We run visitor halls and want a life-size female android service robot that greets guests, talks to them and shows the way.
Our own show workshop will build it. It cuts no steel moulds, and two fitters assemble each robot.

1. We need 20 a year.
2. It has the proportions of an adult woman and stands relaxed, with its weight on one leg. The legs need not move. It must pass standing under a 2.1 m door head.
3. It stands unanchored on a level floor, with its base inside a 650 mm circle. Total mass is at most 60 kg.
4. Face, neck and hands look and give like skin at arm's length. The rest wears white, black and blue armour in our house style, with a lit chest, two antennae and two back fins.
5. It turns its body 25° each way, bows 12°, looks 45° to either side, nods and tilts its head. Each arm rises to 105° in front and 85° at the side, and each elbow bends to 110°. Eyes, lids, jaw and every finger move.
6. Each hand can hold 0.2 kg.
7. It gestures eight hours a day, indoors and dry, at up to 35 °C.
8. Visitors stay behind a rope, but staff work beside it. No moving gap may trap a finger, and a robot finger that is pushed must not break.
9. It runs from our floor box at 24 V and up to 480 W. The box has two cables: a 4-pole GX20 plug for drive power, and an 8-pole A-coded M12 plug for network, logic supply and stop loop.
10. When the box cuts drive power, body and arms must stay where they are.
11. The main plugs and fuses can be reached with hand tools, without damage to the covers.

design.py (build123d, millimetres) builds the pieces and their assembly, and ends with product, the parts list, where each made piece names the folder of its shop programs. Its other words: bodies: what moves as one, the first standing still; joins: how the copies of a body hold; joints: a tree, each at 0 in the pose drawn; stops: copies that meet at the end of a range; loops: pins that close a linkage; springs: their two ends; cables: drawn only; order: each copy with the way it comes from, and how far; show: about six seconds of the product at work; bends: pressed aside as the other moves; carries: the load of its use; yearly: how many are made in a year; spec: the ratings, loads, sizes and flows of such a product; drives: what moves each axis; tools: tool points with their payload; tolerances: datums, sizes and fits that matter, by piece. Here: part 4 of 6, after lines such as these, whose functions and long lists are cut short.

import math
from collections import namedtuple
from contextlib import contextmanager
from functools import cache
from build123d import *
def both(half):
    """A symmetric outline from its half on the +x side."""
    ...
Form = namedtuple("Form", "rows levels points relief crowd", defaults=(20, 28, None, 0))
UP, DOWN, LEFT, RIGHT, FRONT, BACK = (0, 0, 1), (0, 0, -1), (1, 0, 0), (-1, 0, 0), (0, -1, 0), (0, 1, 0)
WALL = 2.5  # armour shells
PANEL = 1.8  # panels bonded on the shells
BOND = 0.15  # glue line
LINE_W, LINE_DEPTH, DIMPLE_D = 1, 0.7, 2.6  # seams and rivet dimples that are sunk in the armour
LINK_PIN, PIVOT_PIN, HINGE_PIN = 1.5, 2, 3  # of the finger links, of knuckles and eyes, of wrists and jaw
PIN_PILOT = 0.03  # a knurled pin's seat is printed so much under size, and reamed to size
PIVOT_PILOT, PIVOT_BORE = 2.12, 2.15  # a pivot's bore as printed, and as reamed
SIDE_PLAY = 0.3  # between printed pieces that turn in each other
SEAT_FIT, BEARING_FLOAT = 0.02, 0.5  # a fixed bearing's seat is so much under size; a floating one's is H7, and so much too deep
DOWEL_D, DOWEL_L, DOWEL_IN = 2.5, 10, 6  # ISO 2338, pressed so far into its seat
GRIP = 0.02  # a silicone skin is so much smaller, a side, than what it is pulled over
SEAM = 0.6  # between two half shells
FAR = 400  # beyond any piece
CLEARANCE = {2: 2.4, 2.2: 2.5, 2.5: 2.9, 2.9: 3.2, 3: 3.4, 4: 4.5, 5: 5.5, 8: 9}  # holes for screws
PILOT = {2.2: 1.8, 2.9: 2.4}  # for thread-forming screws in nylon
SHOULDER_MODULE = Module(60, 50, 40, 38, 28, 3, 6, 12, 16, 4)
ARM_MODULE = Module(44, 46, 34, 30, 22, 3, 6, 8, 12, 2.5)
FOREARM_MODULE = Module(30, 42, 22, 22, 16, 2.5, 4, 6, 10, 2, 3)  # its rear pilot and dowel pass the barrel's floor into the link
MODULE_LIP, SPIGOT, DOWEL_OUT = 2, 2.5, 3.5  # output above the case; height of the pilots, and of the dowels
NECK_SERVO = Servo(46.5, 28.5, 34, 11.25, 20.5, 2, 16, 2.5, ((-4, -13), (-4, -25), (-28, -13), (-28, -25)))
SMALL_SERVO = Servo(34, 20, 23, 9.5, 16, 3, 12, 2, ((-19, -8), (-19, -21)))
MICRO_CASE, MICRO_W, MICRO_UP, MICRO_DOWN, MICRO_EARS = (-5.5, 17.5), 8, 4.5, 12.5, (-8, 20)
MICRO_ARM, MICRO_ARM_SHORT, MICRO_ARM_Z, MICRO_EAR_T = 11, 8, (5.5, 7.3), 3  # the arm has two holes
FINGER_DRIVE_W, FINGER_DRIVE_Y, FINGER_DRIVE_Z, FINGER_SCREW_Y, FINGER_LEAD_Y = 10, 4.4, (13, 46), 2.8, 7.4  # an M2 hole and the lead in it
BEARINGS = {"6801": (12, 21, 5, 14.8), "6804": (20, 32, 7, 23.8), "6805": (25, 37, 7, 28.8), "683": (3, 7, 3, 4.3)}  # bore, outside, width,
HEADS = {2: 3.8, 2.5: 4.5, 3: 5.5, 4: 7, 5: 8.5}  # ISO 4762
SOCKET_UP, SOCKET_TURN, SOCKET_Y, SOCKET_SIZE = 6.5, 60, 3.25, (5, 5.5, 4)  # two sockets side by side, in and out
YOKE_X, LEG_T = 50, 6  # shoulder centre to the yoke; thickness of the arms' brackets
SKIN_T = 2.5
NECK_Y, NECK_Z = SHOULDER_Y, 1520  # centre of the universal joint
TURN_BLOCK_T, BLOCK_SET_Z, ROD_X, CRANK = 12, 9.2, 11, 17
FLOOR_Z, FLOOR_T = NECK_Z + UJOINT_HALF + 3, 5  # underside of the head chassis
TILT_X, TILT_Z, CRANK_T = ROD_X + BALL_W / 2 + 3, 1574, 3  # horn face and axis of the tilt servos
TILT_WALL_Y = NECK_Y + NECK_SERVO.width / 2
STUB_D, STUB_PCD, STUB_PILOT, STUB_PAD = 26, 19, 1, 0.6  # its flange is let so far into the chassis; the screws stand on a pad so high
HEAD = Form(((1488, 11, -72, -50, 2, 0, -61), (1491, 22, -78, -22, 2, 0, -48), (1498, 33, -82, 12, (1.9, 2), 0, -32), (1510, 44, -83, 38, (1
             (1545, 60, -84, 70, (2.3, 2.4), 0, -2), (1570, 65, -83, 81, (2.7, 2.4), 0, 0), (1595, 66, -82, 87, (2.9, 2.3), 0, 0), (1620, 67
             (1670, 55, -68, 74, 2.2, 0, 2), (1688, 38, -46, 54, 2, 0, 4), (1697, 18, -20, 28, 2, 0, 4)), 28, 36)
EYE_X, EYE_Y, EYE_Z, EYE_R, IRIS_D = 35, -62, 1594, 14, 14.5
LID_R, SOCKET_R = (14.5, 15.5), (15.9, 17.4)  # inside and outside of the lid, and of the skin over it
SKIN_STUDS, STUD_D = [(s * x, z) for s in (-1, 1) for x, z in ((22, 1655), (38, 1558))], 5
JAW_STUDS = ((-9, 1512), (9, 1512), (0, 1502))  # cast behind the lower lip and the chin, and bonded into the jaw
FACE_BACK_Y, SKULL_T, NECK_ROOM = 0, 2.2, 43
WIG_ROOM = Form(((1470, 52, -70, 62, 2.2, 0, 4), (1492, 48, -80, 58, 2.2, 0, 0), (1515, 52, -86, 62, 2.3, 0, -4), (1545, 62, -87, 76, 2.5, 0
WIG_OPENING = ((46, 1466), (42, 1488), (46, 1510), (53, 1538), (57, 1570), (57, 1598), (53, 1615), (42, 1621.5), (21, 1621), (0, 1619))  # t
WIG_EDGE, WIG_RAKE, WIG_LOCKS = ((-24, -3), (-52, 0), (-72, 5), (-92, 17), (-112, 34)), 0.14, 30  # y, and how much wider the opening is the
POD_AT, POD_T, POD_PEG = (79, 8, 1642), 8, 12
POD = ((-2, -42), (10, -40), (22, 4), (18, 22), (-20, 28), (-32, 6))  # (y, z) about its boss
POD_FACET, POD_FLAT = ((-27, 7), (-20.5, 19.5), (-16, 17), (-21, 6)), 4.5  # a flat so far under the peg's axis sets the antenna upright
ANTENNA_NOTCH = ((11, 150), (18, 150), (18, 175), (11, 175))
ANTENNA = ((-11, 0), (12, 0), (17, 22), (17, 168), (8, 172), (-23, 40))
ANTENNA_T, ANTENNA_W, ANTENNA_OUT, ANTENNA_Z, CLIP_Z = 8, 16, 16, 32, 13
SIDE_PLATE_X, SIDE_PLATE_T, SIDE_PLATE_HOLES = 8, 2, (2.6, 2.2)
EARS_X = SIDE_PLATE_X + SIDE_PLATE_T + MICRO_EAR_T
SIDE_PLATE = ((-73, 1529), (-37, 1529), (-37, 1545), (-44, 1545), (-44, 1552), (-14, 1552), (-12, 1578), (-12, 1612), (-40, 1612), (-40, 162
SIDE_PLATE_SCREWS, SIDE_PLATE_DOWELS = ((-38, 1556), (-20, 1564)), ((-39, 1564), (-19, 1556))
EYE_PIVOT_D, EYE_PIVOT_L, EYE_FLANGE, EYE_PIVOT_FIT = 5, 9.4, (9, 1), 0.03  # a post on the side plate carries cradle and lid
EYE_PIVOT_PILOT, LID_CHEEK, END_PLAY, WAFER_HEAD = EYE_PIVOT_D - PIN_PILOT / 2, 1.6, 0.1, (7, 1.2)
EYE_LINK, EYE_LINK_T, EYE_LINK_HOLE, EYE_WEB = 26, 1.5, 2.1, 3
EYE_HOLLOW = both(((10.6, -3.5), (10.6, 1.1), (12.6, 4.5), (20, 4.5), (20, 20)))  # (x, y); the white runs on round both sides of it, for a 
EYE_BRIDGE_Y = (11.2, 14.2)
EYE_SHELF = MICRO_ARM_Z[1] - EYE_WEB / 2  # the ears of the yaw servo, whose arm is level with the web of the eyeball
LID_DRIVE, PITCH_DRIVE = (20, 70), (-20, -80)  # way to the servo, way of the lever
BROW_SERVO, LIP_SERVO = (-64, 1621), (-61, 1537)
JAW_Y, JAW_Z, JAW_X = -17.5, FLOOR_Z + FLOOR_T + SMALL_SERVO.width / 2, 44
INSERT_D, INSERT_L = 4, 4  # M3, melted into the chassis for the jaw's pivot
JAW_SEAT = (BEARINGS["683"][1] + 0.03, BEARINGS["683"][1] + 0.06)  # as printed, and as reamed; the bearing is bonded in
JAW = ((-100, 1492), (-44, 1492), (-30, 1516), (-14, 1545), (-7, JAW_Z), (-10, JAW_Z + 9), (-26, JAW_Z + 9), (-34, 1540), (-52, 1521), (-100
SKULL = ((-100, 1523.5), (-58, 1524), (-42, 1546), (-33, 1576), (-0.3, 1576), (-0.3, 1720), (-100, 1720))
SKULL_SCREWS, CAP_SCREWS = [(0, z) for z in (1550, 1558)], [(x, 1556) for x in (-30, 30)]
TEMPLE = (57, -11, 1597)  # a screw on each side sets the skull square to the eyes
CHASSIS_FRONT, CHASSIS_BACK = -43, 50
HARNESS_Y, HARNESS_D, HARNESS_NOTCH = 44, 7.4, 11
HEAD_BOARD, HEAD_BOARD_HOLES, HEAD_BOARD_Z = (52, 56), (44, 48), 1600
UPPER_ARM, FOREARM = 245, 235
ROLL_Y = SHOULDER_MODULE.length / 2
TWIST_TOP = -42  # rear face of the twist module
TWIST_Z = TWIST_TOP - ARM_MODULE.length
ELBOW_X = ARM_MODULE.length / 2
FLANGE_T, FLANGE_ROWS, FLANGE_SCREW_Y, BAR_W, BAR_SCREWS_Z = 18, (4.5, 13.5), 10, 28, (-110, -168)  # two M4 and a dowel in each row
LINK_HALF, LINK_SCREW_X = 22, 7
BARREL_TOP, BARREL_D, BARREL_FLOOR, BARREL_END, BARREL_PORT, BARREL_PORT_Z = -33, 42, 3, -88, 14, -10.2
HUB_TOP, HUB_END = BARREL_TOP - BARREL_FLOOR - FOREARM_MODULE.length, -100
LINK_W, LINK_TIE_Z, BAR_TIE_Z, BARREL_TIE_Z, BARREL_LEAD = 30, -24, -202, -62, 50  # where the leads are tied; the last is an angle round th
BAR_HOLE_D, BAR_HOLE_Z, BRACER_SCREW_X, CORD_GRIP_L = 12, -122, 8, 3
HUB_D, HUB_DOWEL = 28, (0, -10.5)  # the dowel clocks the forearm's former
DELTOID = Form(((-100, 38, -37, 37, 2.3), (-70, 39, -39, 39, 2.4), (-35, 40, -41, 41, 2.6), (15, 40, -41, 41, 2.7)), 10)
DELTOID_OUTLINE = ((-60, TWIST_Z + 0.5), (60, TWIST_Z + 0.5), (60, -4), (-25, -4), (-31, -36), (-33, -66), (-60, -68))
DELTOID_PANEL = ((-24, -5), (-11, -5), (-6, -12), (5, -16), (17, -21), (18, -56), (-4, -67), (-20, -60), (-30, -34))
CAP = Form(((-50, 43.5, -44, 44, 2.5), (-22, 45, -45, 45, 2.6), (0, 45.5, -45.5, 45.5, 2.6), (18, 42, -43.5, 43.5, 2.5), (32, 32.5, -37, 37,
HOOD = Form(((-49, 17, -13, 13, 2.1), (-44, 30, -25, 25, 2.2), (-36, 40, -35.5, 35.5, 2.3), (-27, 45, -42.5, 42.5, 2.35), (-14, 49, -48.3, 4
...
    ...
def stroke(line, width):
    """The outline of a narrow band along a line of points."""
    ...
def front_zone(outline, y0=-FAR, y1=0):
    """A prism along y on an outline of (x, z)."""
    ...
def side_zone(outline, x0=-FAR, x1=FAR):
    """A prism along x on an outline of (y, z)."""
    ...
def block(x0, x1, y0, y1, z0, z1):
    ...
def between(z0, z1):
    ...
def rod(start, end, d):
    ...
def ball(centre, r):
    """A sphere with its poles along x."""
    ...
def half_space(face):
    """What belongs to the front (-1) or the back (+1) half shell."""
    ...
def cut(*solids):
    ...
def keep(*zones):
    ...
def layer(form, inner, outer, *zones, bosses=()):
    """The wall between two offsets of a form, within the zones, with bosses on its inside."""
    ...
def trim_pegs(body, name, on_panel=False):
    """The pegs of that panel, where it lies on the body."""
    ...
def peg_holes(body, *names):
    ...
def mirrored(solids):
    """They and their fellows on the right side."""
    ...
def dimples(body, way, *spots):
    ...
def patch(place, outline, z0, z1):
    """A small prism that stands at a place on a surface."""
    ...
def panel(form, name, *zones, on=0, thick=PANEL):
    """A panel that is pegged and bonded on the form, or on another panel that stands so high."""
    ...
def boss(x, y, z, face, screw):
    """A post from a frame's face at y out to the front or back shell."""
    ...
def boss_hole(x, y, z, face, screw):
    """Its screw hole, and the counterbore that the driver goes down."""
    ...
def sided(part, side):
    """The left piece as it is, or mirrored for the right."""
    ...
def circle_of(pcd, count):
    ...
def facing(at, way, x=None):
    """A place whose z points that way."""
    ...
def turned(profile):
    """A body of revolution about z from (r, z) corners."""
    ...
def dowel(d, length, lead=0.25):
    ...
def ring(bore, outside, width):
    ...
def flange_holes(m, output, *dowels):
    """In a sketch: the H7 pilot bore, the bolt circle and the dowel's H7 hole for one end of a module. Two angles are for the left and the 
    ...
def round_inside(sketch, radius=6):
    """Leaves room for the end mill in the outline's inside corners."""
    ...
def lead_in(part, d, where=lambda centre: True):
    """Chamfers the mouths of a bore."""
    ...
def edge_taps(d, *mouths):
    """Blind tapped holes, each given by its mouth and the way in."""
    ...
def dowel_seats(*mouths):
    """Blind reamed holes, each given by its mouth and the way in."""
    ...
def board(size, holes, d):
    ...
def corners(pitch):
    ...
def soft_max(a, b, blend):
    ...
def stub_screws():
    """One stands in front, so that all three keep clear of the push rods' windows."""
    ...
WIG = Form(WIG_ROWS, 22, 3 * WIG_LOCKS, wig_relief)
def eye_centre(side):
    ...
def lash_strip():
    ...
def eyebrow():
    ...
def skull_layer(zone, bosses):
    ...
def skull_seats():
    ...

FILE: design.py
def make_skull():
    seats, temples = skull_seats(), [Pos(0, *TEMPLE[1:]) * Rot(0, 0, -90 * s) for s in (-1, 1)]
    with BuildPart() as skull:
        add(skull_layer(side_zone(SKULL), [*(boss(*s) for s in seats), *(place * boss(0, TEMPLE[0], 0, 1, 2.2) for place in temples)]))
        cut(*(hole for s in seats for hole in boss_hole(*s)), *(place * hole for place in temples for hole in boss_hole(0, TEMPLE[0], 0, 1, 2.2)))
        for s in (-1, 1):
            cut(front_zone(flipped(((11, 1580), (20, 1570), (44, 1574), (53, 1584), (53, 1606), (40, 1616), (28, 1632), (11, 1632)), s), -FAR, -36), block(s * 7, s * 28, -FAR, -40, 1528.5, 1546))
        cut(*(rod((x, -FAR, z), (x, -50, z), STUD_D - 2 * GRIP) for x, z in SKIN_STUDS))
        cut(*(block(x - 0.3, x + 0.3, -FAR, -60, 1520, 1527) for x in (-7, 0, 7)))  # upper teeth
    return skull.part


def pod_peg(d):
    return [rod((s * 50, POD_AT[1], POD_AT[2]), (s * 120, POD_AT[1], POD_AT[2]), d) for s in (-1, 1)]


def cap_seats():
    return [(x, CHASSIS_BACK, z, 1, 2.9) for x, z in CAP_SCREWS]


def make_skull_cap():
    seats = cap_seats()
    ribs = [block(s * 52, s * FAR, POD_AT[1] - 1.5, POD_AT[1] + 1.5, POD_AT[2] - 24, POD_AT[2] + 40) for s in (-1, 1)]  # brace the pods' sockets
    with BuildPart() as cap:
        add(layer(HEAD, -WALL, 0, block(-FAR, FAR, FACE_BACK_Y + 0.3, FAR, 1544, 5 * FAR), bosses=[*(boss(*s) for s in seats), *pod_peg(POD_PEG + 6), *ribs]))
        cut(*(hole for s in seats for hole in boss_hole(*s)), *(socket & between(POD_AT[2] - POD_FLAT, 5 * FAR) for socket in pod_peg(POD_PEG)), *(block(x - 2, x + 2, 60, FAR, 1585, 1625) for x in range(-16, 17, 8)))  # vents
    return cap.part


def make_jaw():
    hubs = [rod((s * JAW_X, JAW_Y, JAW_Z), (s * FAR, JAW_Y, JAW_Z), 18) for s in (-1, 1)]
    with BuildPart() as jaw:
        add(layer(HEAD, -SKIN_T - 4, -SKIN_T - 1, side_zone(JAW), bosses=hubs))
        cut(*(hole for a, b in circle_of(SMALL_SERVO.horn_pcd, 4) for hole in (rod((JAW_X, JAW_Y + a, JAW_Z + b), (FAR, JAW_Y + a, JAW_Z + b), CLEARANCE[2]), rod((JAW_X + 4, JAW_Y + a, JAW_Z + b), (FAR, JAW_Y + a, JAW_Z + b), 4.4))))
        cut(rod((-JAW_X, JAW_Y, JAW_Z), (-FAR, JAW_Y, JAW_Z), JAW_SEAT[0]), rod((-JAW_X - 4, JAW_Y, JAW_Z), (-FAR, JAW_Y, JAW_Z), 9))
        cut(*(rod((x, -FAR, z), (x, -60, z), STUD_D - 2 * GRIP) for x, z in JAW_STUDS))
        cut(*(block(x - 0.3, x + 0.3, -FAR, -60, 1516, 1524) for x in (-10, -5, 0, 5, 10)))  # lower teeth
    return jaw.part


def tilt_servo_place(side):
    """Upright, horn inward."""
    return facing((side * TILT_X, NECK_Y, TILT_Z), (-side, 0, 0), (0, 0, -1))


JAW_SERVO_PLACE = facing((JAW_X, JAW_Y, JAW_Z), (1, 0, 0), (0, 1, 0))


def tilt_screws():
    return [(s * (TILT_X - z), TILT_Z - x) for s in (-1, 1) for x, z in NECK_SERVO.side_holes]


def jaw_servo_screws():
    return [(JAW_X + z, JAW_Y + x) for x, z in SMALL_SERVO.side_holes]


def head_board_screws():
    return [(x, HEAD_BOARD_Z + z) for x, z in corners(HEAD_BOARD_HOLES)]


def make_head_chassis():
    top, wall_y = FLOOR_Z + FLOOR_T, TILT_WALL_Y
    with BuildPart() as chassis:
        with BuildSketch(Plane.XY.offset(FLOOR_Z)):
            Polygon(*both(((38, CHASSIS_FRONT), (42, -36), (42, -8), (50, 0), (50, 24), (36, CHASSIS_BACK))), align=None)
        extrude(amount=FLOOR_T)
        add(block(-SIDE_PLATE_X, SIDE_PLATE_X, CHASSIS_FRONT, -15, top - 1, 1568))  # carries the side plates and the skull
        add(block(0.5 - JAW_X, 8 - JAW_X, JAW_Y - 6, JAW_Y + 6, top - 1, JAW_Z + 6))  # jaw pivot
        add(rod((-JAW_X, JAW_Y, JAW_Z), (1 - JAW_X, JAW_Y, JAW_Z), 5.4))  # bears on the inner ring only
        for s in (-1, 1):
            add(block(s * (TILT_X + 6), s * 48, wall_y, wall_y + 4, top - 1, TILT_Z + 33))  # wall for a tilt servo
            add(block(s * 24, s * 35, wall_y + 3, CHASSIS_BACK, top - 1, 1562))  # lug for the cap
            add(block(s * 18, s * 26, CHASSIS_BACK - 7, CHASSIS_BACK, top - 1, HEAD_BOARD_Z + 28))  # post for the board
            cut(block(s * (ROD_X - 6), s * (ROD_X + 6), NECK_Y + 9, NECK_Y + 32, FLOOR_Z, top))  # push rod
            cut(*(rod((s * SIDE_PLATE_X, y, z), (s * (SIDE_PLATE_X - 6), y, z), PILOT[2.2]) for y, z in SIDE_PLATE_SCREWS))
        cut(*(rod((-SIDE_PLATE_X, y, z), (SIDE_PLATE_X, y, z), DOWEL_D - PIN_PILOT) for y, z in SIDE_PLATE_DOWELS))
        add([rod((x, NECK_Y + y, top - 1), (x, NECK_Y + y, top + STUB_PAD), 7) for x, y in stub_screws()])
        cut(rod((0, NECK_Y, FLOOR_Z), (0, NECK_Y, FLOOR_Z + STUB_PILOT), STUB_D + 0.4), *(rod((x, NECK_Y + y, FLOOR_Z), (x, NECK_Y + y, top + STUB_PAD), CLEARANCE[3]) for x, y in stub_screws()))
        cut(*(rod((x, y, FLOOR_Z), (x, y, FLOOR_Z + 1), 4.4) for x, y in jaw_servo_screws()))
        cut(*(rod((x, wall_y, z), (x, wall_y + 4, z), CLEARANCE[2.5]) for x, z in tilt_screws()), *(rod((x, y, FLOOR_Z), (x, y, top), CLEARANCE[2]) for x, y in jaw_servo_screws()))
        cut(*(rod((x, CHASSIS_FRONT, z), (x, CHASSIS_FRONT + 7, z), PILOT[2.2]) for x, z in SKULL_SCREWS))
        cut(*(rod((x, CHASSIS_BACK, z), (x, CHASSIS_BACK - 11, z), PILOT[2.9]) for x, z in CAP_SCREWS), *(rod((x, CHASSIS_BACK, z), (x, CHASSIS_BACK - 7, z), PILOT[2.2]) for x, z in head_board_screws()))
        cut(rod((-JAW_X, JAW_Y, JAW_Z), (6.5 - JAW_X, JAW_Y, JAW_Z), INSERT_D))
        cut(rod((0, HARNESS_Y, FLOOR_Z), (0, HARNESS_Y, top), HARNESS_NOTCH), block(-HARNESS_D / 2, HARNESS_D / 2, HARNESS_Y, FAR, FLOOR_Z, top))  # the harness is laid in from behind
        for s in (-1, 1):  # arms that hold the skull by its temples
            x, y, z = TEMPLE
            add([block(s * 47, s * x, wall_y, wall_y + 4, z - 9, z + 9), block(s * (x - 2.7), s * x, y - 4, wall_y + 4, z - 9, z + 9), rod((s * (x - 8), y, z), (s * x, y, z), 7)])
            cut(rod((s * (x - 7), y, z), (s * x, y, z), PILOT[2.2]))
    return chassis.part


def make_head_board():
    return board(HEAD_BOARD, corners(HEAD_BOARD_HOLES), 2.7)


def make_wig():
    fringe, rims = WIG_OPENING[-1][1], []
    for y, more in WIG_EDGE:
        points = [Vector(x * (1 + more / 55), y + WIG_RAKE * (fringe - z), z) for x, z in both(WIG_OPENING)]
        rims.append(Wire([Edge.make_spline(points, parameters=list(range(len(points)))), Edge.make_line(points[-1], points[0])]))
    with BuildPart() as wig:
        add(hull(WIG))
        cut(Solid.make_loft(rims))
        cut(hull(WIG_ROOM))
        cut(hull(HEAD, 0.15))
        cut(*pod_peg(POD_PEG + 1), *(side_zone([(POD_AT[1] + 1.1 * y, POD_AT[2] + 1.1 * z) for y, z in POD], s * (POD_AT[0] - 0.2), s * FAR) for s in (-1, 1)))  # pressed flat under the pods
    return wig.part


def antenna_place(side=1):
    return Pos(side * POD_T / 2, 0, ANTENNA_Z) * Rot(0, side * ANTENNA_OUT, 0)


@cache
def ear_pod():
    """Its origin lies on the peg, on the face toward the wig."""
    with BuildPart() as pod:
        with BuildSketch(Plane.YZ) as plate:
            Polygon(*POD, align=None)
            fillet(plate.vertices(), 6)
        extrude(amount=POD_T)
        chamfer(pod.faces().sort_by(Axis.X)[-1].edges(), 2.5)
        add(facing((0, 0, 0), (1, 0, 0)) * turned(((0, -28), (POD_PEG / 2 - 0.5, -28), (POD_PEG / 2 - 0.1, -27.5), (POD_PEG / 2 - 0.1, 2), (18, 2), (18, POD_T + 2), (16, POD_T + 2), (16, POD_T), (13, POD_T), (13, POD_T + 6), (10, POD_T + 9), (0, POD_T + 9))))
        cut(rod((POD_T + 3, 0, 0), (POD_T + 10, 0, 0), 5), rod((POD_T - 2, 4, -33), (POD_T + 1, 4, -33), 3.5))
        cut(block(POD_T / 2 - 2, POD_T / 2 + 2, -6, 6, CLIP_Z - 1, 40))  # mortise for the antenna's clip
        cut(side_zone(POD_FACET, POD_T - 1.2, FAR), block(-FAR, -4, -POD_PEG, POD_PEG, -POD_PEG, 0.1 - POD_FLAT))
    return pod.part


def make_ear_peg():
    return turned(((0, -6), (2.2, -6), (2.4, -5.6), (2.4, 0), (3.2, 0), (2.6, 14), (0, 14)))


@cache
def antenna_clip():
    with BuildPart() as clip:
        add(block(-2, POD_T + 2, -8, 8, CLIP_Z, ANTENNA_Z - 2))  # a saddle over the pod's edge
        cut(side_zone([(y, z + BOND) for y, z in POD], -BOND, POD_T + BOND), block(POD_T, FAR, -9, 9, 0, 18.3))
        add(block(POD_T / 2 - 2 + BOND, POD_T / 2 + 2 - BOND, BOND - 6, 6 - BOND, CLIP_Z - 1 + BOND, ANTENNA_Z - 3))  # tenon
        add(antenna_place() * block(-ANTENNA_T / 2 - 2, ANTENNA_T / 2 + 2, -8, 8, -4, 16))
        cut(antenna_place() * block(-ANTENNA_T / 2 - 0.1, ANTENNA_T / 2 + 0.1, -9, 9, 0, 17))
    return clip.part


def make_antenna():
    with BuildPart() as blade:
        with BuildSketch(Plane.YZ):
            Polygon(*ANTENNA, align=None)
        extrude(amount=ANTENNA_W / 2, both=True)
        keep(front_zone(both(((ANTENNA_T / 2, -1), (ANTENNA_T / 2, 17), (ANTENNA_W / 2 - 0.5, 26), (3.5, 175))), -FAR, FAR))
        cut(*(rod((-9, y, z), (9, y, z), 6) for y, z in ((-7, 45), (7, 45), (0, 34))), *mirrored([side_zone(ANTENNA_NOTCH, 2.6, FAR)]))
    return blade.part


# ---------------------------------------------------------------- eyes: the origin is the eye's centre, +x outward


def polar(r, angle):
    return Vector(0, r * math.cos(math.radians(angle)), r * math.sin(math.radians(angle)))


PIVOT_ROOT = SIDE_PLATE_X + SIDE_PLATE_T - EYE_X
LID_SPAN = (PIVOT_ROOT + EYE_FLANGE[1] + END_PLAY, PIVOT_ROOT + EYE_PIVOT_L - END_PLAY)  # over the two cheeks of the lid
HUB_SPAN = (LID_SPAN[0] + LID_CHEEK + END_PLAY, LID_SPAN[1] - LID_CHEEK - END_PLAY)  # the cradle's hub, between them
LEVER_FACE = EARS_X + MICRO_ARM_Z[1] - EYE_X  # the links run on this face of arms and levers


def plate_servos():
    """(y, z) of the four outputs in a side plate: lid, eye pitch, brow, lip."""
    return [tuple(eye_centre(1) + polar(EYE_LINK, way))[1:] for way, _ in (LID_DRIVE, PITCH_DRIVE)] + [BROW_SERVO, LIP_SERVO]


def make_head_side_plate():
    """Its x is the head's y and its origin lies on the eye's axis."""
    with BuildPart() as plate:
        with BuildSketch():
            with Locations((-EYE_Y, -EYE_Z)):
                Polygon(*SIDE_PLATE, align=None)
                with Locations(*SIDE_PLATE_SCREWS):
                    Circle(SIDE_PLATE_HOLES[0] / 2, mode=Mode.SUBTRACT)
                with Locations(*SIDE_PLATE_DOWELS):
                    Circle(DOWEL_D / 2, mode=Mode.SUBTRACT)  # H7
                for y, z in plate_servos():
                    with Locations((y + sum(MICRO_CASE) / 2, z)):
                        Rectangle(MICRO_CASE[1] - MICRO_CASE[0] + 0.3, MICRO_W + 0.4, mode=Mode.SUBTRACT)
                    with Locations(*((y + ear, z) for ear in MICRO_EARS)):
                        Circle(SIDE_PLATE_HOLES[1] / 2, mode=Mode.SUBTRACT)
            Circle(1.5, mode=Mode.SUBTRACT)  # reamed, for the pivot's screw
        extrude(amount=SIDE_PLATE_T)
    return plate.part


def make_eye_pivot():
    """Tapped M3 right through: one screw draws its flange on the side plate, another keeps the lid on."""
    r, (flange, t) = (EYE_PIVOT_D - EYE_PIVOT_FIT) / 2, EYE_FLANGE
    with BuildPart() as post:
        add(turned(((0, 0), (flange / 2, 0), (flange / 2, t), (r, t), (r, EYE_PIVOT_L - 0.3), (r - 0.3, EYE_PIVOT_L), (0, EYE_PIVOT_L))))
        cut(rod((0, 0, 0), (0, 0, EYE_PIVOT_L), 3))
    return post.part


def make_eyeball():
    with BuildPart() as eye:
        add(ball((0, 0, 0), EYE_R))
        with BuildSketch():
            Polygon(*EYE_HOLLOW, align=None)
        extrude(amount=EYE_R + 1, both=True, mode=Mode.SUBTRACT)
        with BuildSketch(Plane.XY.offset(-EYE_WEB / 2)):
            with Locations((0, -1)):
                Rectangle(2 * EYE_R - 4, 6.4)  # web with the pivot and the lever's pin, either way up
            with Locations((MICRO_ARM_SHORT, 0)):
                Circle((PIVOT_PIN - PIN_PILOT) / 2, mode=Mode.SUBTRACT)
            Circle(PIVOT_PILOT / 2, mode=Mode.SUBTRACT)
        extrude(amount=EYE_WEB)
        cut(rod((0, -20, 0), (0, -10.5, 0), IRIS_D + 0.1))
    return eye.part


def make_iris():
    with BuildPart() as iris:
        add(ball((0, 0, 0), EYE_R))
        keep(rod((0, -20, 0), (0, -10.55, 0), IRIS_D))
    return iris.part


@cache
def eyelid():
    """A fork that runs on both ends of the pivot, astride the cradle's hub."""
    tip, (x0, x1) = polar(MICRO_ARM, LID_DRIVE[1]), LID_SPAN
    sector = lambda r, a, b, *span: side_zone([(0, 0), *(tuple(polar(r, angle))[1:] for angle in (a, (a + b) / 2, b))], *span)
    with BuildPart() as lid:
        add(ball((0, 0, 0), LID_R[1]))
        keep(sector(30, 160, 92, -20, 13.5))
        with BuildSketch(Plane.YZ.offset(x1 - LID_CHEEK)):
            Circle(5.4)
            SlotCenterPoint((tip.Y / 2, tip.Z / 2), (tip.Y, tip.Z), 4.8)
        extrude(amount=LEVER_FACE - x1 + LID_CHEEK)
        add([rod((x0, 0, 0), (x0 + LID_CHEEK, 0, 0), 10), sector(8, 140, 92, x0, x1), sector(8, 155, 97, x1 - LID_CHEEK, -11)])  # inner cheek, bridge, gusset
        cut(ball((0, 0, 0), LID_R[0]), rod((x0 + LID_CHEEK, 0, 0), (x1 - LID_CHEEK, 0, 0), 9.6))
        cut(rod((-30, 0, 0), (-13, 0, 0), EYE_PIVOT_PILOT), rod((x1, 0, 0), (-13, 0, 0), WAFER_HEAD[0] + 0.5), rod(tip + (x1 - LID_CHEEK, 0, 0), tip + (-13, 0, 0), PIVOT_PIN - PIN_PILOT))
    return lid.part


YAW_SERVO_PLACE = facing((0, EYE_LINK, EYE_SHELF), (0, 0, -1), (0, 1, 0))


@cache
def eye_cradle():
    """Pitches about the eye's centre and carries the eyeball and its yaw servo."""
    tip, x0, x1, shelf = polar(MICRO_ARM, PITCH_DRIVE[1]), HUB_SPAN[1] - 2.6, HUB_SPAN[1], EYE_SHELF + MICRO_EAR_T
    with BuildPart() as cradle:
        with BuildSketch(Plane.YZ.offset(x0)):
            Circle(4.4)
            SlotCenterPoint((tip.Y / 2, tip.Z / 2), (tip.Y, tip.Z), 5)
            with Locations((EYE_BRIDGE_Y[1] / 2, 0.4)):
                Rectangle(EYE_BRIDGE_Y[1], 6)
        extrude(amount=x1 - x0)
        add([rod(tip + (x0, 0, 0), tip + (LEVER_FACE, 0, 0), 5), rod((HUB_SPAN[0], 0, 0), (x0, 0, 0), 8.8)])
        add(block(x0, 3, *EYE_BRIDGE_Y, -2.6, 3.4))  # bridge
        add([block(-3, 3, 0, 13, 1.7, EYE_SHELF), rod((0, 0, 1.7), (0, 0, EYE_SHELF), 6)])  # tongue over the eyeball's web
        add([block(-3, 3, EYE_BRIDGE_Y[0], 15, 3, shelf + 3), block(-6.2, 6.2, 12, EYE_LINK + MICRO_EARS[1] + 3, shelf, shelf + 3)])  # shelf for the servo
        cut(block(-MICRO_W / 2 - 0.2, MICRO_W / 2 + 0.2, EYE_LINK + MICRO_CASE[0] - 0.2, EYE_LINK + MICRO_CASE[1] + 0.2, 0, 20), *(rod((0, EYE_LINK + ear, 0), (0, EYE_LINK + ear, 20), 2.2) for ear in MICRO_EARS))
        cut(rod((-30, 0, 0), (-13, 0, 0), EYE_PIVOT_PILOT), rod(tip + (-30, 0, 0), tip + (-13, 0, 0), PIVOT_PIN - PIN_PILOT), rod((0, 0, 0), (0, 0, 9), PIVOT_PIN - PIN_PILOT))
    return cradle.part


def link(length, wide, eye, hole, thick):
    """A flat link from its origin along x."""
    with BuildPart() as bar:
        with BuildSketch():
            with Locations((length / 2, 0)):
                Rectangle(length, wide)
            with Locations((0, 0), (length, 0)):
                Circle(eye / 2)
                Circle(hole / 2, mode=Mode.SUBTRACT)
        extrude(amount=thick)
    return bar.part


def make_eye_link():
    return link(EYE_LINK, 3, 4.6, EYE_LINK_HOLE, EYE_LINK_T)


def make_left_lash_strip():
    return sided(lash_strip(), 1)


def make_right_lash_strip():
    return sided(lash_strip(), -1)


def make_left_eyebrow():
    return sided(eyebrow(), 1)


def make_right_eyebrow():
    return sided(eyebrow(), -1)


def make_left_ear_pod():
    return sided(ear_pod(), 1)


def make_right_ear_pod():
    return sided(ear_pod(), -1)


def make_left_antenna_clip():
    return sided(antenna_clip(), 1)


def make_right_antenna_clip():
    return sided(antenna_clip(), -1)


def make_left_eyelid():
    return sided(eyelid(), 1)


def make_right_eyelid():
    return sided(eyelid(), -1)


def make_left_eye_cradle():
    return sided(eye_cradle(), 1)


def make_right_eye_cradle():
    return sided(eye_cradle(), -1)

# ---------------------------------------------------------------- arm frame


def make_shoulder_yoke():
    """From the pitch module's output to the back of the roll module; the origin is the shoulder's centre."""
    x0 = -YOKE_X - LEG_T
    with BuildPart() as yoke:
        with BuildSketch(Plane.YZ.offset(x0)) as outline:
            Circle(20)
            with Locations(((ROLL_Y + LEG_T) / 2, 0)):
                Rectangle(ROLL_Y + LEG_T, 30)
            round_inside(outline)
            flange_holes(SHOULDER_MODULE, True, 0)
        extrude(amount=LEG_T)
        with BuildSketch(Plane.XZ.offset(-ROLL_Y)) as outline:
            Circle(24)
            with Locations((x0 / 2, 0)):
                Rectangle(-x0, 30)
            round_inside(outline)
            flange_holes(SHOULDER_MODULE, False, 180 - SOCKET_TURN, 180 + SOCKET_TURN)
            with Locations(*HOOD_SCREWS):
                Circle(3 / 2, mode=Mode.SUBTRACT)  # M3
        extrude(amount=-LEG_T)
        lead_in(yoke, SHOULDER_MODULE.pilot, lambda centre: centre.X < x0 + 1)
    return yoke.part


def make_upper_arm_link():
    """From the roll module's output to the back of the twist module."""
    y0, z = -ROLL_Y - LEG_T, TWIST_TOP + LEG_T / 2
    with BuildPart() as part:
        with BuildSketch(Plane.XZ.offset(ROLL_Y)) as outline:
            Circle(20)
            with Locations((0, TWIST_TOP / 2)):
                Rectangle(LINK_W, -TWIST_TOP)
            round_inside(outline)
            flange_holes(SHOULDER_MODULE, True, 0)
        extrude(amount=LEG_T)
        with BuildSketch(Plane.XY.offset(TWIST_TOP)) as outline:
            Polygon(*both(((15, y0), (15, -ROLL_Y + 3), (LINK_HALF, -13), (LINK_HALF, 12), (12, ROLL_Y - 1))), align=None)
            round_inside(outline)
            flange_holes(ARM_MODULE, False, 0, 180)
        extrude(amount=LEG_T)
        lead_in(part, ARM_MODULE.pilot, lambda centre: centre.Z < TWIST_TOP + 1)
        edge_taps(3, *(((s * LINK_SCREW_X, y, z), (0, way, 0)) for s in (-1, 1) for y, way in ((y0, 1), (ROLL_Y - 1, -1))))
    return part.part


def make_twist_flange():
    with BuildPart() as flange:
        with BuildSketch() as outline:
            Circle(17)
            with Locations((ELBOW_X / 2, 0)):
                Rectangle(ELBOW_X, BAR_W)
            round_inside(outline)
            flange_holes(ARM_MODULE, True, 180)
        extrude(amount=FLANGE_T)
        lead_in(flange, ARM_MODULE.pilot)
        edge_taps(4, *(((ELBOW_X, s * FLANGE_SCREW_Y, z), (-1, 0, 0)) for s in (-1, 1) for z in FLANGE_ROWS))
        dowel_seats(*(((ELBOW_X, 0, z), (-1, 0, 0)) for z in FLANGE_ROWS))
    return flange.part


def make_elbow_bar():
    """Its origin lies on the elbow's axis and y runs up the arm."""
    top = UPPER_ARM + TWIST_Z
    with BuildPart() as bar:
        with BuildSketch() as outline:
            Circle(21)
            with Locations((0, top / 2)):
                Rectangle(BAR_W, top)
            round_inside(outline)
            flange_holes(ARM_MODULE, False, SOCKET_TURN, 180 - SOCKET_TURN)
            with Locations(*((s * FLANGE_SCREW_Y, top - z) for s in (-1, 1) for z in FLANGE_ROWS)):
                Circle(CLEARANCE[4] / 2, mode=Mode.SUBTRACT)
            with Locations(*((0, top - z) for z in FLANGE_ROWS)):
                Circle(DOWEL_D / 2, mode=Mode.SUBTRACT)
            with Locations((0, UPPER_ARM + BAR_HOLE_Z)):
                Circle(BAR_HOLE_D / 2, mode=Mode.SUBTRACT)  # the lead passes to the hose in a grommet
            with Locations(*both(RIB_SCREWS)):
                Circle(3 / 2, mode=Mode.SUBTRACT)  # M3 for the ribs of either arm
        extrude(amount=LEG_T)
        lead_in(bar, ARM_MODULE.pilot)
        edge_taps(3, *(((s * BAR_W / 2, UPPER_ARM + z, LEG_T / 2), (-s, 0, 0)) for s in (-1, 1) for z in BAR_SCREWS_Z))
    return bar.part


def make_elbow_rib():
    """Its origin lies on the elbow's axis and y runs up the arm."""
    with BuildPart() as rib:
        with BuildSketch():
            Circle(RIB_R[1])
            Circle(RIB_R[0], mode=Mode.SUBTRACT)
            with Locations((RIB_TAIL[1][0], RIB_END)):
                Rectangle(FAR, FAR, align=(Align.MAX, Align.MIN), mode=Mode.INTERSECT)
            Polygon(*RIB_TAIL, align=None)
            with Locations(*RIB_SCREWS):
                Circle(CLEARANCE[3] / 2, mode=Mode.SUBTRACT)
        extrude(amount=RIB_T)
    return rib.part


def make_rib_spacer():
    (y, low), (_, high) = RIB_SCREWS
    with BuildPart() as spacer:
        with BuildSketch():
            SlotCenterPoint((y, (low + high) / 2), (y, high), 8)
            with Locations(*RIB_SCREWS):
                Circle(CLEARANCE[3] / 2, mode=Mode.SUBTRACT)
        extrude(amount=RIB_PITCH - RIB_T)
    return spacer.part


def comb_screws():
    return [(s * BRACER_SCREW_X, BARREL_TOP + LEG_T / 2) for s in (-1, 1)]


def make_elbow_comb():
    foot = BARREL_TOP - 1
    with BuildPart() as comb:
        with BuildSketch():
            with Locations((0, (foot + COMB_BACK) / 2)):
                RectangleRounded(COMB_W, COMB_BACK - foot, 2)
            with Locations((0, (foot + 2 + COMB_TIP) / 2)), GridLocations(RIB_PITCH, 0, RIB_COUNT - 1, 1):
                SlotOverall(COMB_TIP - foot - 2, COMB_TOOTH, rotation=90)
            with Locations(*comb_screws()):
                Circle(CLEARANCE[3] / 2, mode=Mode.SUBTRACT)
        extrude(amount=COMB_T)
    return comb.part


def make_forearm_link():
    """From the elbow module's output to the forearm barrel; the origin lies on the elbow's axis."""
    x0 = -ELBOW_X - LEG_T
    with BuildPart() as part:
        with BuildSketch(Plane.YZ.offset(x0)) as outline:
            Circle(17)
            with Locations((0, BARREL_TOP / 2)):
                Rectangle(BAR_W, -BARREL_TOP)
            round_inside(outline)
            flange_holes(ARM_MODULE, True, 0)
        extrude(amount=LEG_T)
        with BuildSketch(Plane.XY.offset(BARREL_TOP)) as outline:
            Polygon((x0, -14), (-19, -14), (-11, -LINK_HALF), (11, -LINK_HALF), (19, -12), (19, 12), (11, LINK_HALF), (-11, LINK_HALF), (-19, 14), (x0, 14), align=None)
            round_inside(outline)
            flange_holes(FOREARM_MODULE, False, 90, 270)
        extrude(amount=LEG_T)
        edge_taps(3, *(((s * BRACER_SCREW_X, face * LINK_HALF, BARREL_TOP + LEG_T / 2), (0, -face, 0)) for s in (-1, 1) for face in (-1, 1)))
    return part.part


def make_forearm_barrel():
    """The bearing floats in it; the module's own takes the end load."""
    seat, width = BEARINGS["6805"][1], BEARINGS["6805"][2] + BEARING_FLOAT
    r, end, m = BARREL_D / 2, BARREL_END - BARREL_TOP, FOREARM_MODULE
    with BuildPart() as barrel:
        add(turned(((m.pilot / 2, 0), (r - 0.5, 0), (r, -0.5), (r, end), (seat / 2 + 0.4, end), (seat / 2, end + 0.4), (seat / 2, end + width), (17, end + width), (17, -BARREL_FLOOR), (m.pilot / 2, -BARREL_FLOOR))))
        cut(*(rod((x, y, 0), (x, y, -BARREL_FLOOR), CLEARANCE[m.screw]) for x, y in circle_of(m.rear_pcd, m.count)), rod((0, m.rear_pcd / 2, 0), (0, m.rear_pcd / 2, -BARREL_FLOOR), m.dowel))
        cut(rod((0, 0, BARREL_PORT_Z), (0, r + 1, BARREL_PORT_Z), BARREL_PORT))  # for the module's plug
    return barrel.part


def make_forearm_hub():
    m, seat, shoulder, end = FOREARM_MODULE, BEARINGS["6805"][0] / 2 + 0.003, BARREL_END - HUB_TOP, HUB_END - HUB_TOP
    with BuildPart() as hub:
        add(turned(((m.pilot / 2, 0), (seat - 0.5, 0), (seat, -0.5), (seat, shoulder), (HUB_D / 2, shoulder), (HUB_D / 2, end), (m.pilot / 2, end))))
        cut(*(rod((x, y, 0), (x, y, end), CLEARANCE[m.screw]) for x, y in circle_of(m.out_pcd, m.count)), rod((0, m.out_pcd / 2, 0), (0, m.out_pcd / 2, -DOWEL_OUT - 1.5), m.dowel))
        dowel_seats(((*HUB_DOWEL, end), (0, 0, 1)))
    return hub.part


# ---------------------------------------------------------------- arm armour


def deltoid_seats(face):
    return [(s * LINK_SCREW_X, ROLL_Y - 1 if face > 0 else -ROLL_Y - LEG_T, TWIST_TOP + LEG_T / 2, face, 3) for s in (-1, 1)]


def biceps_seats(face):
    return [(ELBOW_X + LEG_T / 2, face * BAR_W / 2, z, face, 3) for z in BAR_SCREWS_Z]


def bracer_seats():
    return [(s * BRACER_SCREW_X, LINK_HALF, BARREL_TOP + LEG_T / 2, 1, 3) for s in (-1, 1)]


def screwed_shell(form, zone, seats, *holes):
    with BuildPart() as shell:
        add(layer(form, -WALL, 0, zone, bosses=[boss(*s) for s in seats]))
        cut(*(hole for s in seats for hole in boss_hole(*s)), *holes)
    return shell.part


def hose_way(at, way):
    """The harness leaves the shell slantwise, under the hose's boss."""
    return rod(Vector(at) + (-18, way * 5, -way * 21), Vector(at) + (-1, 0, -way * 8), 13)


@cache
def deltoid_half(face):
    return screwed_shell(DELTOID, front_zone(DELTOID_OUTLINE, face * SEAM / 2, face * FAR), deltoid_seats(face),
                         *peg_holes(hull(DELTOID), "deltoid panel", "shoulder cap"), *dimples(hull(DELTOID), FRONT, *DELTOID_DIMPLES))


@cache
def deltoid_panel():
    return panel(DELTOID, "deltoid panel", front_zone(DELTOID_PANEL))


@cache
def shoulder_cap():
    axle, skirt = lambda d: rod((0, -FAR, 0), (0, FAR, 0), d), hull(DELTOID, SKIRT_T)
    with BuildPart() as cap:
        add(hull(CAP))
        keep(front_zone(CAP_OUTLINE, -FAR, FAR).fuse(axle(CAP_HUB_D)) & between(-49, 60))
        cut(front_zone(CAP_SKIRT, -FAR, FAR).cut(skirt))
        cut(hull(CAP, -WALL).cut(between(-60, -4)))
        cut((hull(DELTOID, BOND) & between(-60, -3)).cut(*trim_pegs(hull(DELTOID), "shoulder cap")))
        cut(axle(CAP_SEAM_D + 2 * LINE_W).cut(axle(CAP_SEAM_D), between(-60, -9)).cut(hull(CAP, -LINE_DEPTH)))
        cut(front_zone(CAP_NOTCH, ROLL_Y - 2, ROLL_Y + LEG_T + 2), axle(PIVOT_COVER_PEG + SIDE_PLAY), *peg_holes(skirt, "shoulder louvre"))
        cut(*(Rot(0, -angle, 0) * rod((30, y, 0), (60, y, 0), DIMPLE_D) for angle, y in CAP_VENTS))
        cut(*(rod((0, face * PIVOT_COVER_Y, 0), (0, face * FAR, 0), PIVOT_COVER_D + 10) for face in (-1, 1)))
    return cap.part


@cache
def shoulder_hood():
    """It closes the armhole over the roll module, and a lug holds it to the back of the yoke."""
    outward, back = facing((0, 0, 0), LEFT, BACK), ROLL_Y + LEG_T
    crest = patch(outward * Rot(90, 0, 0), HOOD_CREST, -FAR, 0)
    with BuildPart() as hood:
        add(outward * hull(HOOD))
        add(outward * hull(HOOD, PANEL) & crest)
        keep(front_zone(HOOD_OUTLINE, -FAR, FAR))
        cut(block(-FAR, -35, -20, back, -FAR, 17))  # passes the yoke and the lead
        add(block(1 - YOKE_X, -37, back, back + HOOD_LUG_T, -10, 22))
        cut(outward * hull(HOOD, -WALL), rod((0, -FAR, 0), (0, FAR, 0), PIVOT_COVER_D + 2))
        cut(*(rod((x, 0, z), (x, FAR, z), CLEARANCE[3]) for x, z in HOOD_SCREWS), *(rod((x, back + HOOD_LUG_T, z), (x, FAR, z), HEADS[3] + 1) for x, z in HOOD_SCREWS))
    return hood.part


def make_pivot_cover():
    r, peg = PIVOT_COVER_D / 2, PIVOT_COVER_PEG / 2
    return turned(((0, -2), (peg - 0.3, -2), (peg, -1.7), (peg, 0), (r, 0), (r, 2.5), (r - 2.5, 5), (r - 6, 5), (r - 7, 3.5), (5, 3.5), (4, 5), (0, 5)))


def make_shoulder_louvre():
    with BuildPart() as louvre:
        add(panel(DELTOID, "shoulder louvre", side_zone(LOUVRE, 0, FAR), on=SKIRT_T, thick=WALL))
        cut(*(block(0, FAR, -10, 10, z - 1.5, z + 1.5).cut(hull(DELTOID, SKIRT_T + 1.3)) for z in LOUVRE_SLOTS_Z))
    return louvre.part


@cache
def biceps_half(face):
    return screwed_shell(BICEPS, side_zone(BICEPS_OUTLINE) & half_space(face), biceps_seats(face), hose_way(UPPER_HOSE, -1), *peg_holes(hull(BICEPS), "biceps panel", "upper hose boss"),
                         *dimples(hull(BICEPS), FRONT, *BICEPS_DIMPLES))


@cache
def biceps_panel():
    return panel(BICEPS, "biceps panel", front_zone(BICEPS_PANEL))


@cache
def hose_boss(form, name, at, way):
    """A cowl on the outside of a shell, whose mouth looks along the arm toward the elbow."""
    x, y, z = at
    rims = [Wire.make_polygon([(a, y + b, z - way * along) for b, a in both(((11, 22), (11, top - 4), (7, top)))]) for along, top in ((0, x + 9), (17, x + 8), (40, 31))]
    with BuildPart() as cowl:
        add(Solid.make_loft(rims, ruled=True))
        cut(hull(form, BOND).cut(*trim_pegs(hull(form), name)))
        cut(rod((x, y, z + way), (x, y, z - way * 10), HOSE_D + 0.4))
        cut(hose_way(at, way))
        if way > 0:
            cut(rod((x, y, z + 1), (x, y, z - FERRULE_SEAT[1] - 0.3), FERRULE_SEAT[0]), *dimples(cowl.part, LEFT, (y, z - 20)))
    return cowl.part


def make_hose_ferrule():
    r, spigot, bore = FERRULE_D / 2, FERRULE_SEAT[0] / 2 - 0.1, HOSE_D / 2 + 0.2
    return turned(((bore, -FERRULE_SEAT[1]), (spigot - 0.3, -FERRULE_SEAT[1]), (spigot, 0.3 - FERRULE_SEAT[1]), (spigot, 0), (r, 0), (r, FERRULE_L - 0.5), (r - 0.5, FERRULE_L), (bore + 0.7, FERRULE_L), (bore, 0)))


def cuff_key(more):
    return block(-CUFF_KEY / 2 - more, CUFF_KEY / 2 + more, 0, FAR, CUFF_Z[0], BRACER_OUTLINE[0][1] + CUFF_KEY + more)


@cache
def bracer():
    return screwed_shell(BRACER, side_zone(BRACER_OUTLINE), bracer_seats(), hose_way(LOWER_HOSE, 1), cuff_key(BOND), *peg_holes(hull(BRACER), "elbow guard", "lower hose boss"))


def guard_body(sunk=0):
    rims = [Wire.make_polygon([(x, y - sunk, z) for x, y in both(corners)]) for z, *corners in GUARD_FACETS]
    return Solid.make_loft(rims, ruled=True)


def make_elbow_guard():
    """A faceted shield that wraps the back of the bracer, and runs to a point beyond the elbow."""
    with BuildPart() as guard:
        add(guard_body())
        keep(front_zone(ELBOW_GUARD, 0, FAR))
        cut(front_zone(stroke(GUARD_CREASE, 2 * LINE_W), 0, FAR).cut(guard_body(1)))
        cut(hull(BRACER, BOND).cut(*trim_pegs(hull(BRACER), "elbow guard")))
        cut(Pos(0, 0, UPPER_ARM) * hull(BICEPS, GUARD_PLAY), rod((-FAR, 0, 0), (FAR, 0, 0), ELBOW_COVER_D + 4))
    return guard.part


def make_barrel_collar():
    r, (z0, z1) = BARREL_D / 2 + BOND, COLLAR_Z
    with BuildPart() as collar:
        add(turned(((r, z0), (r + COLLAR_T - 0.6, z0), (r + COLLAR_T, z0 + 1), (r + COLLAR_T, z1 - 1), (r + COLLAR_T - 0.6, z1), (r, z1))))
        keep(half_space(-1))  # the leads pass behind it
    return collar.part


def make_elbow_cover():
    """A cap over the screw heads, on a peg in the link's pilot bore."""
    r, peg, high = ELBOW_COVER_D / 2, ARM_MODULE.pilot / 2 - 0.1, ELBOW_COVER_X - ELBOW_X - LEG_T
    return turned(((4, -3), (peg - 0.4, -3), (peg, -2.6), (peg, 0), (7.5, 0), (7.5, high - 3), (r - 2, high - 3), (r - 2, 0.5), (r, 0.5), (r, high - 2.5), (r - 3, high), (12, high), (11, high - 1), (0, high - 1), (0, high - 3), (4, high - 3)))


def make_cuff():
    r, (z0, z1) = CUFF_D / 2, CUFF_Z
    with BuildPart() as cuff:
        add(turned(((CUFF_BORE / 2, z0), (r - 1.5, z0), (r, z0 + 2), (r + 1, z1 - 2), (r - 0.5, z1), (CUFF_BORE / 2, z1))))
        add([rod((s * 30, 0, z0 + 9), (s * (r + 4), 0, z0 + 9), 11) for s in (-1, 1)])
        cut((hull(BRACER, BOND) & between(BRACER_OUTLINE[0][1] - BOND, 0)).cut(cuff_key(0)))
    return cuff.part


def clasp_rods(d, start, end=FAR, faces=(-1, 1)):
    return [rod((x, s * start, CLASP_SCREW_Z), (x, s * end, CLASP_SCREW_Z), d) for s in faces for x in CLASP_SCREWS_X]


def make_cuff_clasp():
    """Holds the glove's hem on the forearm former, on the side of the palm and on the back, and turns with them below the cuff."""
    (thick, head), (half, low, high) = CLASP_HEAD, CLASP_SLOT
    with BuildPart() as clasp:
        add(hull(SLEEVE, CLASP_T))
        add(hull(SLEEVE, thick) & between(CLASP_TOP - head, 0))
        keep(Pos(0, 0, CLASP_TOP) * front_zone(CLASP, 0, FAR))
        cut(hull(SLEEVE), block(-half, half, 0, FAR, CLASP_TOP + low, CLASP_TOP + high))
        cut(*clasp_rods(CLEARANCE[2.2], 0, faces=[1]), *clasp_rods(4.8, CLASP_SEAT_Y, faces=[1]))
    return clasp.part


# ---------------------------------------------------------------- forearm and hand


WRIST_SERVO_PLACE = facing((WRIST_X, 0, -FOREARM), (1, 0, 0), (0, 0, -1))


def wrist_servo_screws():
    return [(WRIST_X + z, -FOREARM - x) for x, z in SMALL_SERVO.side_holes]


def make_forearm_former():
    m, half, outer = FOREARM_MODULE, SMALL_SERVO.width / 2, GRIP - GLOVE_T
    posts = [rod((0, HAND_BOARD_Y, HAND_BOARD_Z + s * HAND_BOARD_HOLES / 2), (0, -FAR, HAND_BOARD_Z + s * HAND_BOARD_HOLES / 2), 5.5) for s in (-1, 1)]
    cheeks = [block(-11.5, 11.5, s * half, s * FAR, FORMER_END - 1, -FOREARM + 32) for s in (-1, 1)]
    with BuildPart() as former:
        add(layer(SLEEVE, outer - 2, outer, between(FORMER_END, HUB_END), bosses=[between(HUB_END - 4, 0), *posts, *cheeks, *clasp_rods(5.5, CLASP_SEAT_Y - 10)]))
        cut(*clasp_rods(PILOT[2.2], 1))
        add(Pos(0, 0, HUB_END - 3) * dowel(m.pilot - 0.2, 6, 0.5))  # pilot in the hub
        cut(rod((0, 0, HUB_END + 4), (0, 0, HUB_END - 5), FORMER_BORE), rod((*HUB_DOWEL, HUB_END), (*HUB_DOWEL, HUB_END - 5), DOWEL_D + 0.1))
        cut(*(rod((x, y, HUB_END), (x, y, HUB_END - 5), CLEARANCE[m.screw]) for x, y in circle_of(m.out_pcd, m.count)))
        cut(block(-15.5, 15.5, 0, FAR, HAND_BOARD_Z - 33, HAND_BOARD_Z + 33), *(rod((0, HAND_BOARD_Y, z), (0, HAND_BOARD_Y - 6.5, z), PILOT[2.2]) for z in (HAND_BOARD_Z + s * HAND_BOARD_HOLES / 2 for s in (-1, 1))))
        cut(*(hole for x, z in wrist_servo_screws() for s in (-1, 1) for hole in (rod((x, 0, z), (x, s * FAR, z), CLEARANCE[2]), rod((x, s * (half + 2), z), (x, s * FAR, z), 4.4))))
    return former.part


def make_hand_board():
    return board(HAND_BOARD, [(0, s * HAND_BOARD_HOLES / 2) for s in (-1, 1)], 2.7)


def digit_places(side=1):
    """The knuckle of each digit in the hand: it points to -z and bends toward -y."""
    places = {name: Pos(side * x, y, z) * Rot(0, -side * fan, 0) for name, (x, y, z, fan) in KNUCKLES.items()}
    places["thumb"] = Pos(side * THUMB[0], *THUMB[1:]) * Rot(0, -side * THUMB_FAN, 0) * Rot(-THUMB_LIFT, 0, 0) * Rot(0, 0, -side * THUMB_ROLL)
    return places


def knuckle_zone(back):
    """All that lies so far behind the line of the knuckles."""
    line = [(place * Pos(s * 9.4, 0, back)).position for place in list(digit_places().values())[:4] for s in (1, -1)]
    return front_zone([(60, 20), (60, line[0].Z + 3), *((p.X, p.Z) for p in line), (-60, line[-1].Z + 4), (-60, 20)], -FAR, FAR)


def digit_form(name):
    near, far = PROXIMAL[DIGIT_TIPS[name]], DISTAL[DIGIT_TIPS[name]]
    tip = [(z - near - far, *rest) for z, *rest in TIP_ROWS]
    return Form((*tip, (-near - 0.45 * far, 7.6, -7.4, 6.5, 2.5), *((-share * near, *rest) for share, *rest in FINGER_ROWS), *(THUMB_ROOT if name == "thumb" else FINGER_ROOT)), 24, 16)


def thenar_relief(p):
    """The ball of the thumb swells out of the palm, and webs it to the index finger."""
    if not THENAR[0][0] < p.Z < THENAR[-1][0]:
        return p
    inner, outer, middle, deep = along(THENAR, p.Z)
    half, heart = (outer - inner) / 2, Vector(inner + THENAR_HEART[0], THENAR_HEART[1], p.Z)
    way = (p - heart).normalized()
    start, step = Vector(THENAR_HEART[0] / half - 1, (heart.Y - middle) / deep), Vector(way.X / half, way.Y / deep)
    reach = (math.sqrt(start.dot(step) ** 2 + step.dot(step) * (1 - start.dot(start))) - start.dot(step)) / step.dot(step)
    return heart + way * soft_max((p - heart).length, reach, 6)


HAND = GLOVE._replace(relief=thenar_relief)


@cache
def palm():
    half, (_, seat, screw), core = FINGER_DRIVE_W / 2 + SIDE_PLAY, BASE_SCREW, GRIP - GLOVE_T
    with BuildPart() as part:
        add(hull(HAND, core) & knuckle_zone(10))
        cut(digit_places()["thumb"] * block(-10.5, 20, -13, 20, -40, 10))  # room for the thumb's knuckle
        keep(between(-FAR, PALM_TOP))
        for s in (-1, 1):  # the fork round the wrist servo
            with BuildSketch(Plane.YZ.offset(s * (WRIST_X + 0.2 * (s < 0)))):
                SlotCenterPoint((0, -9), (0, 0), 17)
            extrude(amount=s * FORK_T)
        cut(rod((-30, 0, 0), (0, 0, 0), HINGE_PIN - PIN_PILOT), *(rod((0, a, b), (30, a, b), CLEARANCE[2]) for a, b in circle_of(SMALL_SERVO.horn_pcd, 4)))
        for name, place in digit_places().items():
            room = [block(-RAIL_X - BOND, RAIL_X + BOND, RAIL_Y[0] - BOND, RAIL_Y[1] + BOND, 0, RAIL_Z[1] + 0.3), rod((0, SPRING_Y, 0), (0, SPRING_Y, BASE_END + 0.3), KEEL_D + 0.1),
                    block(-half, half, RAIL_Y[0], FINGER_DRIVE_Y + half if name == "thumb" else 40, 0, SLED_Z[1] + SLED_TRAVEL + SLED_PLAY), rod((0, 0, screw), (0, seat - 7.2, screw), PILOT[2.2])]
            if name == "thumb":  # lies in a tunnel, with a hole for the driver
                room.append(rod((0, 0, screw), (0, 40, screw), 4.8))
            cut(*(place * solid for solid in room))
        cut(block(-5.5, 5.5, 5, 20, -30, PALM_TOP + 1), block(-26, 26, 6.4, 20, -41, -26))  # leads of the finger servos
        cut(block(*THUMB_EXIT))
    return part.part


def pin_hole(y, z, d):
    return rod((-20, y, z), (20, y, z), d)


def make_finger_base():
    anchor, tongue, half, (_, seat, screw) = (-COUPLER_PIN[0], COUPLER_PIN[1]), FORK_HALF - SIDE_PLAY, FINGER_DRIVE_W / 2, BASE_SCREW
    floor, deck, way, window = SLED_Y[0] - SLED_PLAY, SLED_Y[1] - SLED_PLAY, half + SLED_PLAY, (SPRING_D + SIDE_PLAY) / 2
    with BuildPart() as base:
        with BuildSketch(Plane.YZ):
            Circle(2.9)
            with Locations(anchor):
                Circle(2.2)
            Polygon((1.6, 0), (1.6, RAIL_Z[0]), (-5.4, RAIL_Z[0]), (-5.4, 3.4), anchor, align=None)
        extrude(amount=tongue, both=True)
        add([block(-RAIL_X, RAIL_X, *RAIL_Y, *RAIL_Z), block(-half, half, RAIL_Y[0], floor, RAIL_Z[1], BASE_END), rod((0, SPRING_Y, SHELF_Z + 1), (0, SPRING_Y, BASE_END), KEEL_D)])
        add(block(-RAIL_X, RAIL_X, RAIL_Y[0], -HEEL[0], SHELF_Z, RAIL_Z[0]))  # shelves for the heels
        add([block(-RAIL_X, RAIL_X, *RAIL_Y, HEEL[1] + SIDE_PLAY, RAIL_Z[0]), block(-half, half, BASE_PAD[0], RAIL_Y[0], SHELF_Z, BASE_PAD[1])])  # a wall and a pad tie the tongue to the rails
        cut(block(-way, way, deck, 9, FINGER_DRIVE_Z[0] - SLED_TRAVEL - SLED_PLAY, FAR))  # the servo's way
        cut(block(-way, way, floor, SLED_WING + SLED_PLAY, RAIL_Z[0], FAR), block(-SLED_NECK - SLED_PLAY, SLED_NECK + SLED_PLAY, floor, 9, RAIL_Z[0], FAR))  # T-slot for the sled
        cut(block(-window, window, -9, 0, SPRING_Z, SPRING_Z + SPRING_L))  # the spring goes in through the keel
        cut(block(-LINK_T / 2 - 0.2, LINK_T / 2 + 0.2, -9, 9, -5, SHELF_Z), pin_hole(0, 0, PIVOT_PILOT), pin_hole(*anchor, LINK_PIN - PIN_PILOT))
        cut(rod((0, -9, screw), (0, 0, screw), CLEARANCE[2.2]), rod((0, seat, screw), (0, 0, screw), 4.5))
    return base.part

def make_servo_sled():
    half, slot, rear = FINGER_DRIVE_W / 2, SLED_SLOT / 2, FINGER_DRIVE_Z[1]
    with BuildPart() as sled:
        with BuildSketch(Plane.XY.offset(SLED_Z[0])):
            Polygon(*both(((half, SLED_Y[0]), (half, SLED_WING), (SLED_NECK, SLED_WING), (SLED_NECK, SLED_Y[1]))), align=None)
        extrude(amount=SLED_Z[1] - SLED_Z[0])
        cut(block(-slot, slot, -9, 0, SPRING_Z, SPRING_Z + SPRING_L), rod((0, SPRING_Y, SPRING_Z), (0, SPRING_Y, SPRING_Z + SPRING_L), SPRING_D + SIDE_PLAY))
        add(block(-SLED_NECK, SLED_NECK, SLED_Y[1], SLED_TOP, rear, SLED_Z[1]))  # wall for the servo's screw
        cut(rod((0, FINGER_SCREW_Y, rear), (0, FINGER_SCREW_Y, FAR), CLEARANCE[2]), rod((0, FINGER_SCREW_Y, rear + SLED_WALL), (0, FINGER_SCREW_Y, FAR), HEADS[2] + 0.4))
    return sled.part


def make_finger_spring():
    return ring(SPRING_D - 2 * SPRING_WIRE, SPRING_D, SPRING_L)


def bone_room(z0, z1):
    with BuildPart() as room:
        with BuildSketch(Plane.XY.offset(z0)):
            RectangleRounded(2 * BONE_HALF, 2 * BONE_R, 2.5)
        extrude(amount=z1 - z0)
    return room.part


def proximal_bone(length):
    with BuildPart() as bone:
        with BuildSketch(Plane.YZ):
            SlotCenterPoint((0, -length / 2), (0, 0), 2 * EAR_R)
            with Locations((0, -length / 2)):
                Rectangle(2 * BONE_R, length - 6)
            SlotCenterPoint((CRANK_PIN[0] / 2, CRANK_PIN[1] / 2), CRANK_PIN, 4.6)
            Polygon((-HEEL[0], 0), (CRANK_PIN[0] + 1, CRANK_PIN[1] + 1), (HEEL[0], HEEL[1] - 0.8), (0, HEEL[1]), (-HEEL[0], HEEL[1]), align=None)
            with Locations((0, -length)):
                Rectangle(BACK_STOP[1], 2 * EAR_R, align=(Align.MIN, Align.CENTER))  # meets the shoulders of the next bone
        extrude(amount=BONE_HALF, both=True)
        keep(bone_room(-length - 9, 0.2).fuse(between(0.2, 9)))
        cut(block(-FORK_HALF, FORK_HALF, -9, 9, -7, 9), block(-FORK_HALF, FORK_HALF, -9, 9, -length - 9, 7 - length), block(-1.1, 1.1, -9, 3.8, -length, 0), block(-1.1, 1.1, -9, 9, -length, 14 - length))
        cut(*(pin_hole(*at, PIVOT_PIN - PIN_PILOT) for at in ((0, 0), (0, -length), CRANK_PIN)))
    return bone.part


def distal_core(length, grow=0):
    return rod((0, -1, -2), (0, -1, 6 - length), TIP_CORE_D + 2 * grow)


def distal_bone(length):
    with BuildPart() as bone:
        with BuildSketch(Plane.YZ):
            Circle(4.4)
            with Locations(COUPLER_PIN):
                Circle(1.7)
        extrude(amount=FORK_HALF - SIDE_PLAY, both=True)
        add(distal_core(length))
        with BuildSketch(Plane.XZ.offset(-BACK_STOP[0])):  # shoulders
            Polygon(*both(((2.6, 1 - TIP_GRIP), (BONE_HALF - 0.4, -EAR_R - 2), (BONE_HALF - 0.4, -EAR_R), (FORK_HALF - SIDE_PLAY, -EAR_R), (FORK_HALF - SIDE_PLAY, 0))), align=None)
        extrude(amount=BACK_STOP[0] - BACK_STOP[1] + 0.3)
        cut(block(-LINK_T / 2 - 0.2, LINK_T / 2 + 0.2, -9, 9, -5.2, 9), pin_hole(0, 0, PIVOT_PILOT), pin_hole(*COUPLER_PIN, LINK_PIN - PIN_PILOT))
    return bone.part


def digit_link(length):
    return link(math.hypot(2 * COUPLER_PIN[0], length), 2.6, 3.4, LINK_HOLE, LINK_T)


@cache
def glove_outside():
    with BuildPart() as hand:
        add(hull(HAND) & between(-FAR, GLOVE_TOP))
        for name, place in digit_places().items():
            form = digit_form(name)
            nail = hull(form, NAIL_T) & front_zone([(x, z + form.rows[0][0]) for x, z in NAIL], -1, FAR)
            add(place * hull(form).fuse(nail))
    return hand.part


@cache
def glove_room():
    with BuildPart() as core:
        add(hull(HAND, -GLOVE_T))
        for name, place in digit_places().items():
            near, far = PROXIMAL[DIGIT_TIPS[name]], DISTAL[DIGIT_TIPS[name]]
            loose = hull(digit_form(name), -GLOVE_T) & between(-near - TIP_GRIP, FAR)
            add(place * loose.fuse(Pos(0, 0, -near) * distal_core(far, -GRIP)))
    return core.part


def glove_holes():
    return [Pos(0, 0, FOREARM) * hole for hole in clasp_rods(3, 20, 30)]  # for the screws of the clasps


@cache
def glove():
    """One skin from the cuff to the fingertips; it bends with the wrist and every finger."""
    with BuildPart() as skin:
        add(glove_outside())
        cut(glove_room())
        cut(*glove_holes())
    return skin.part
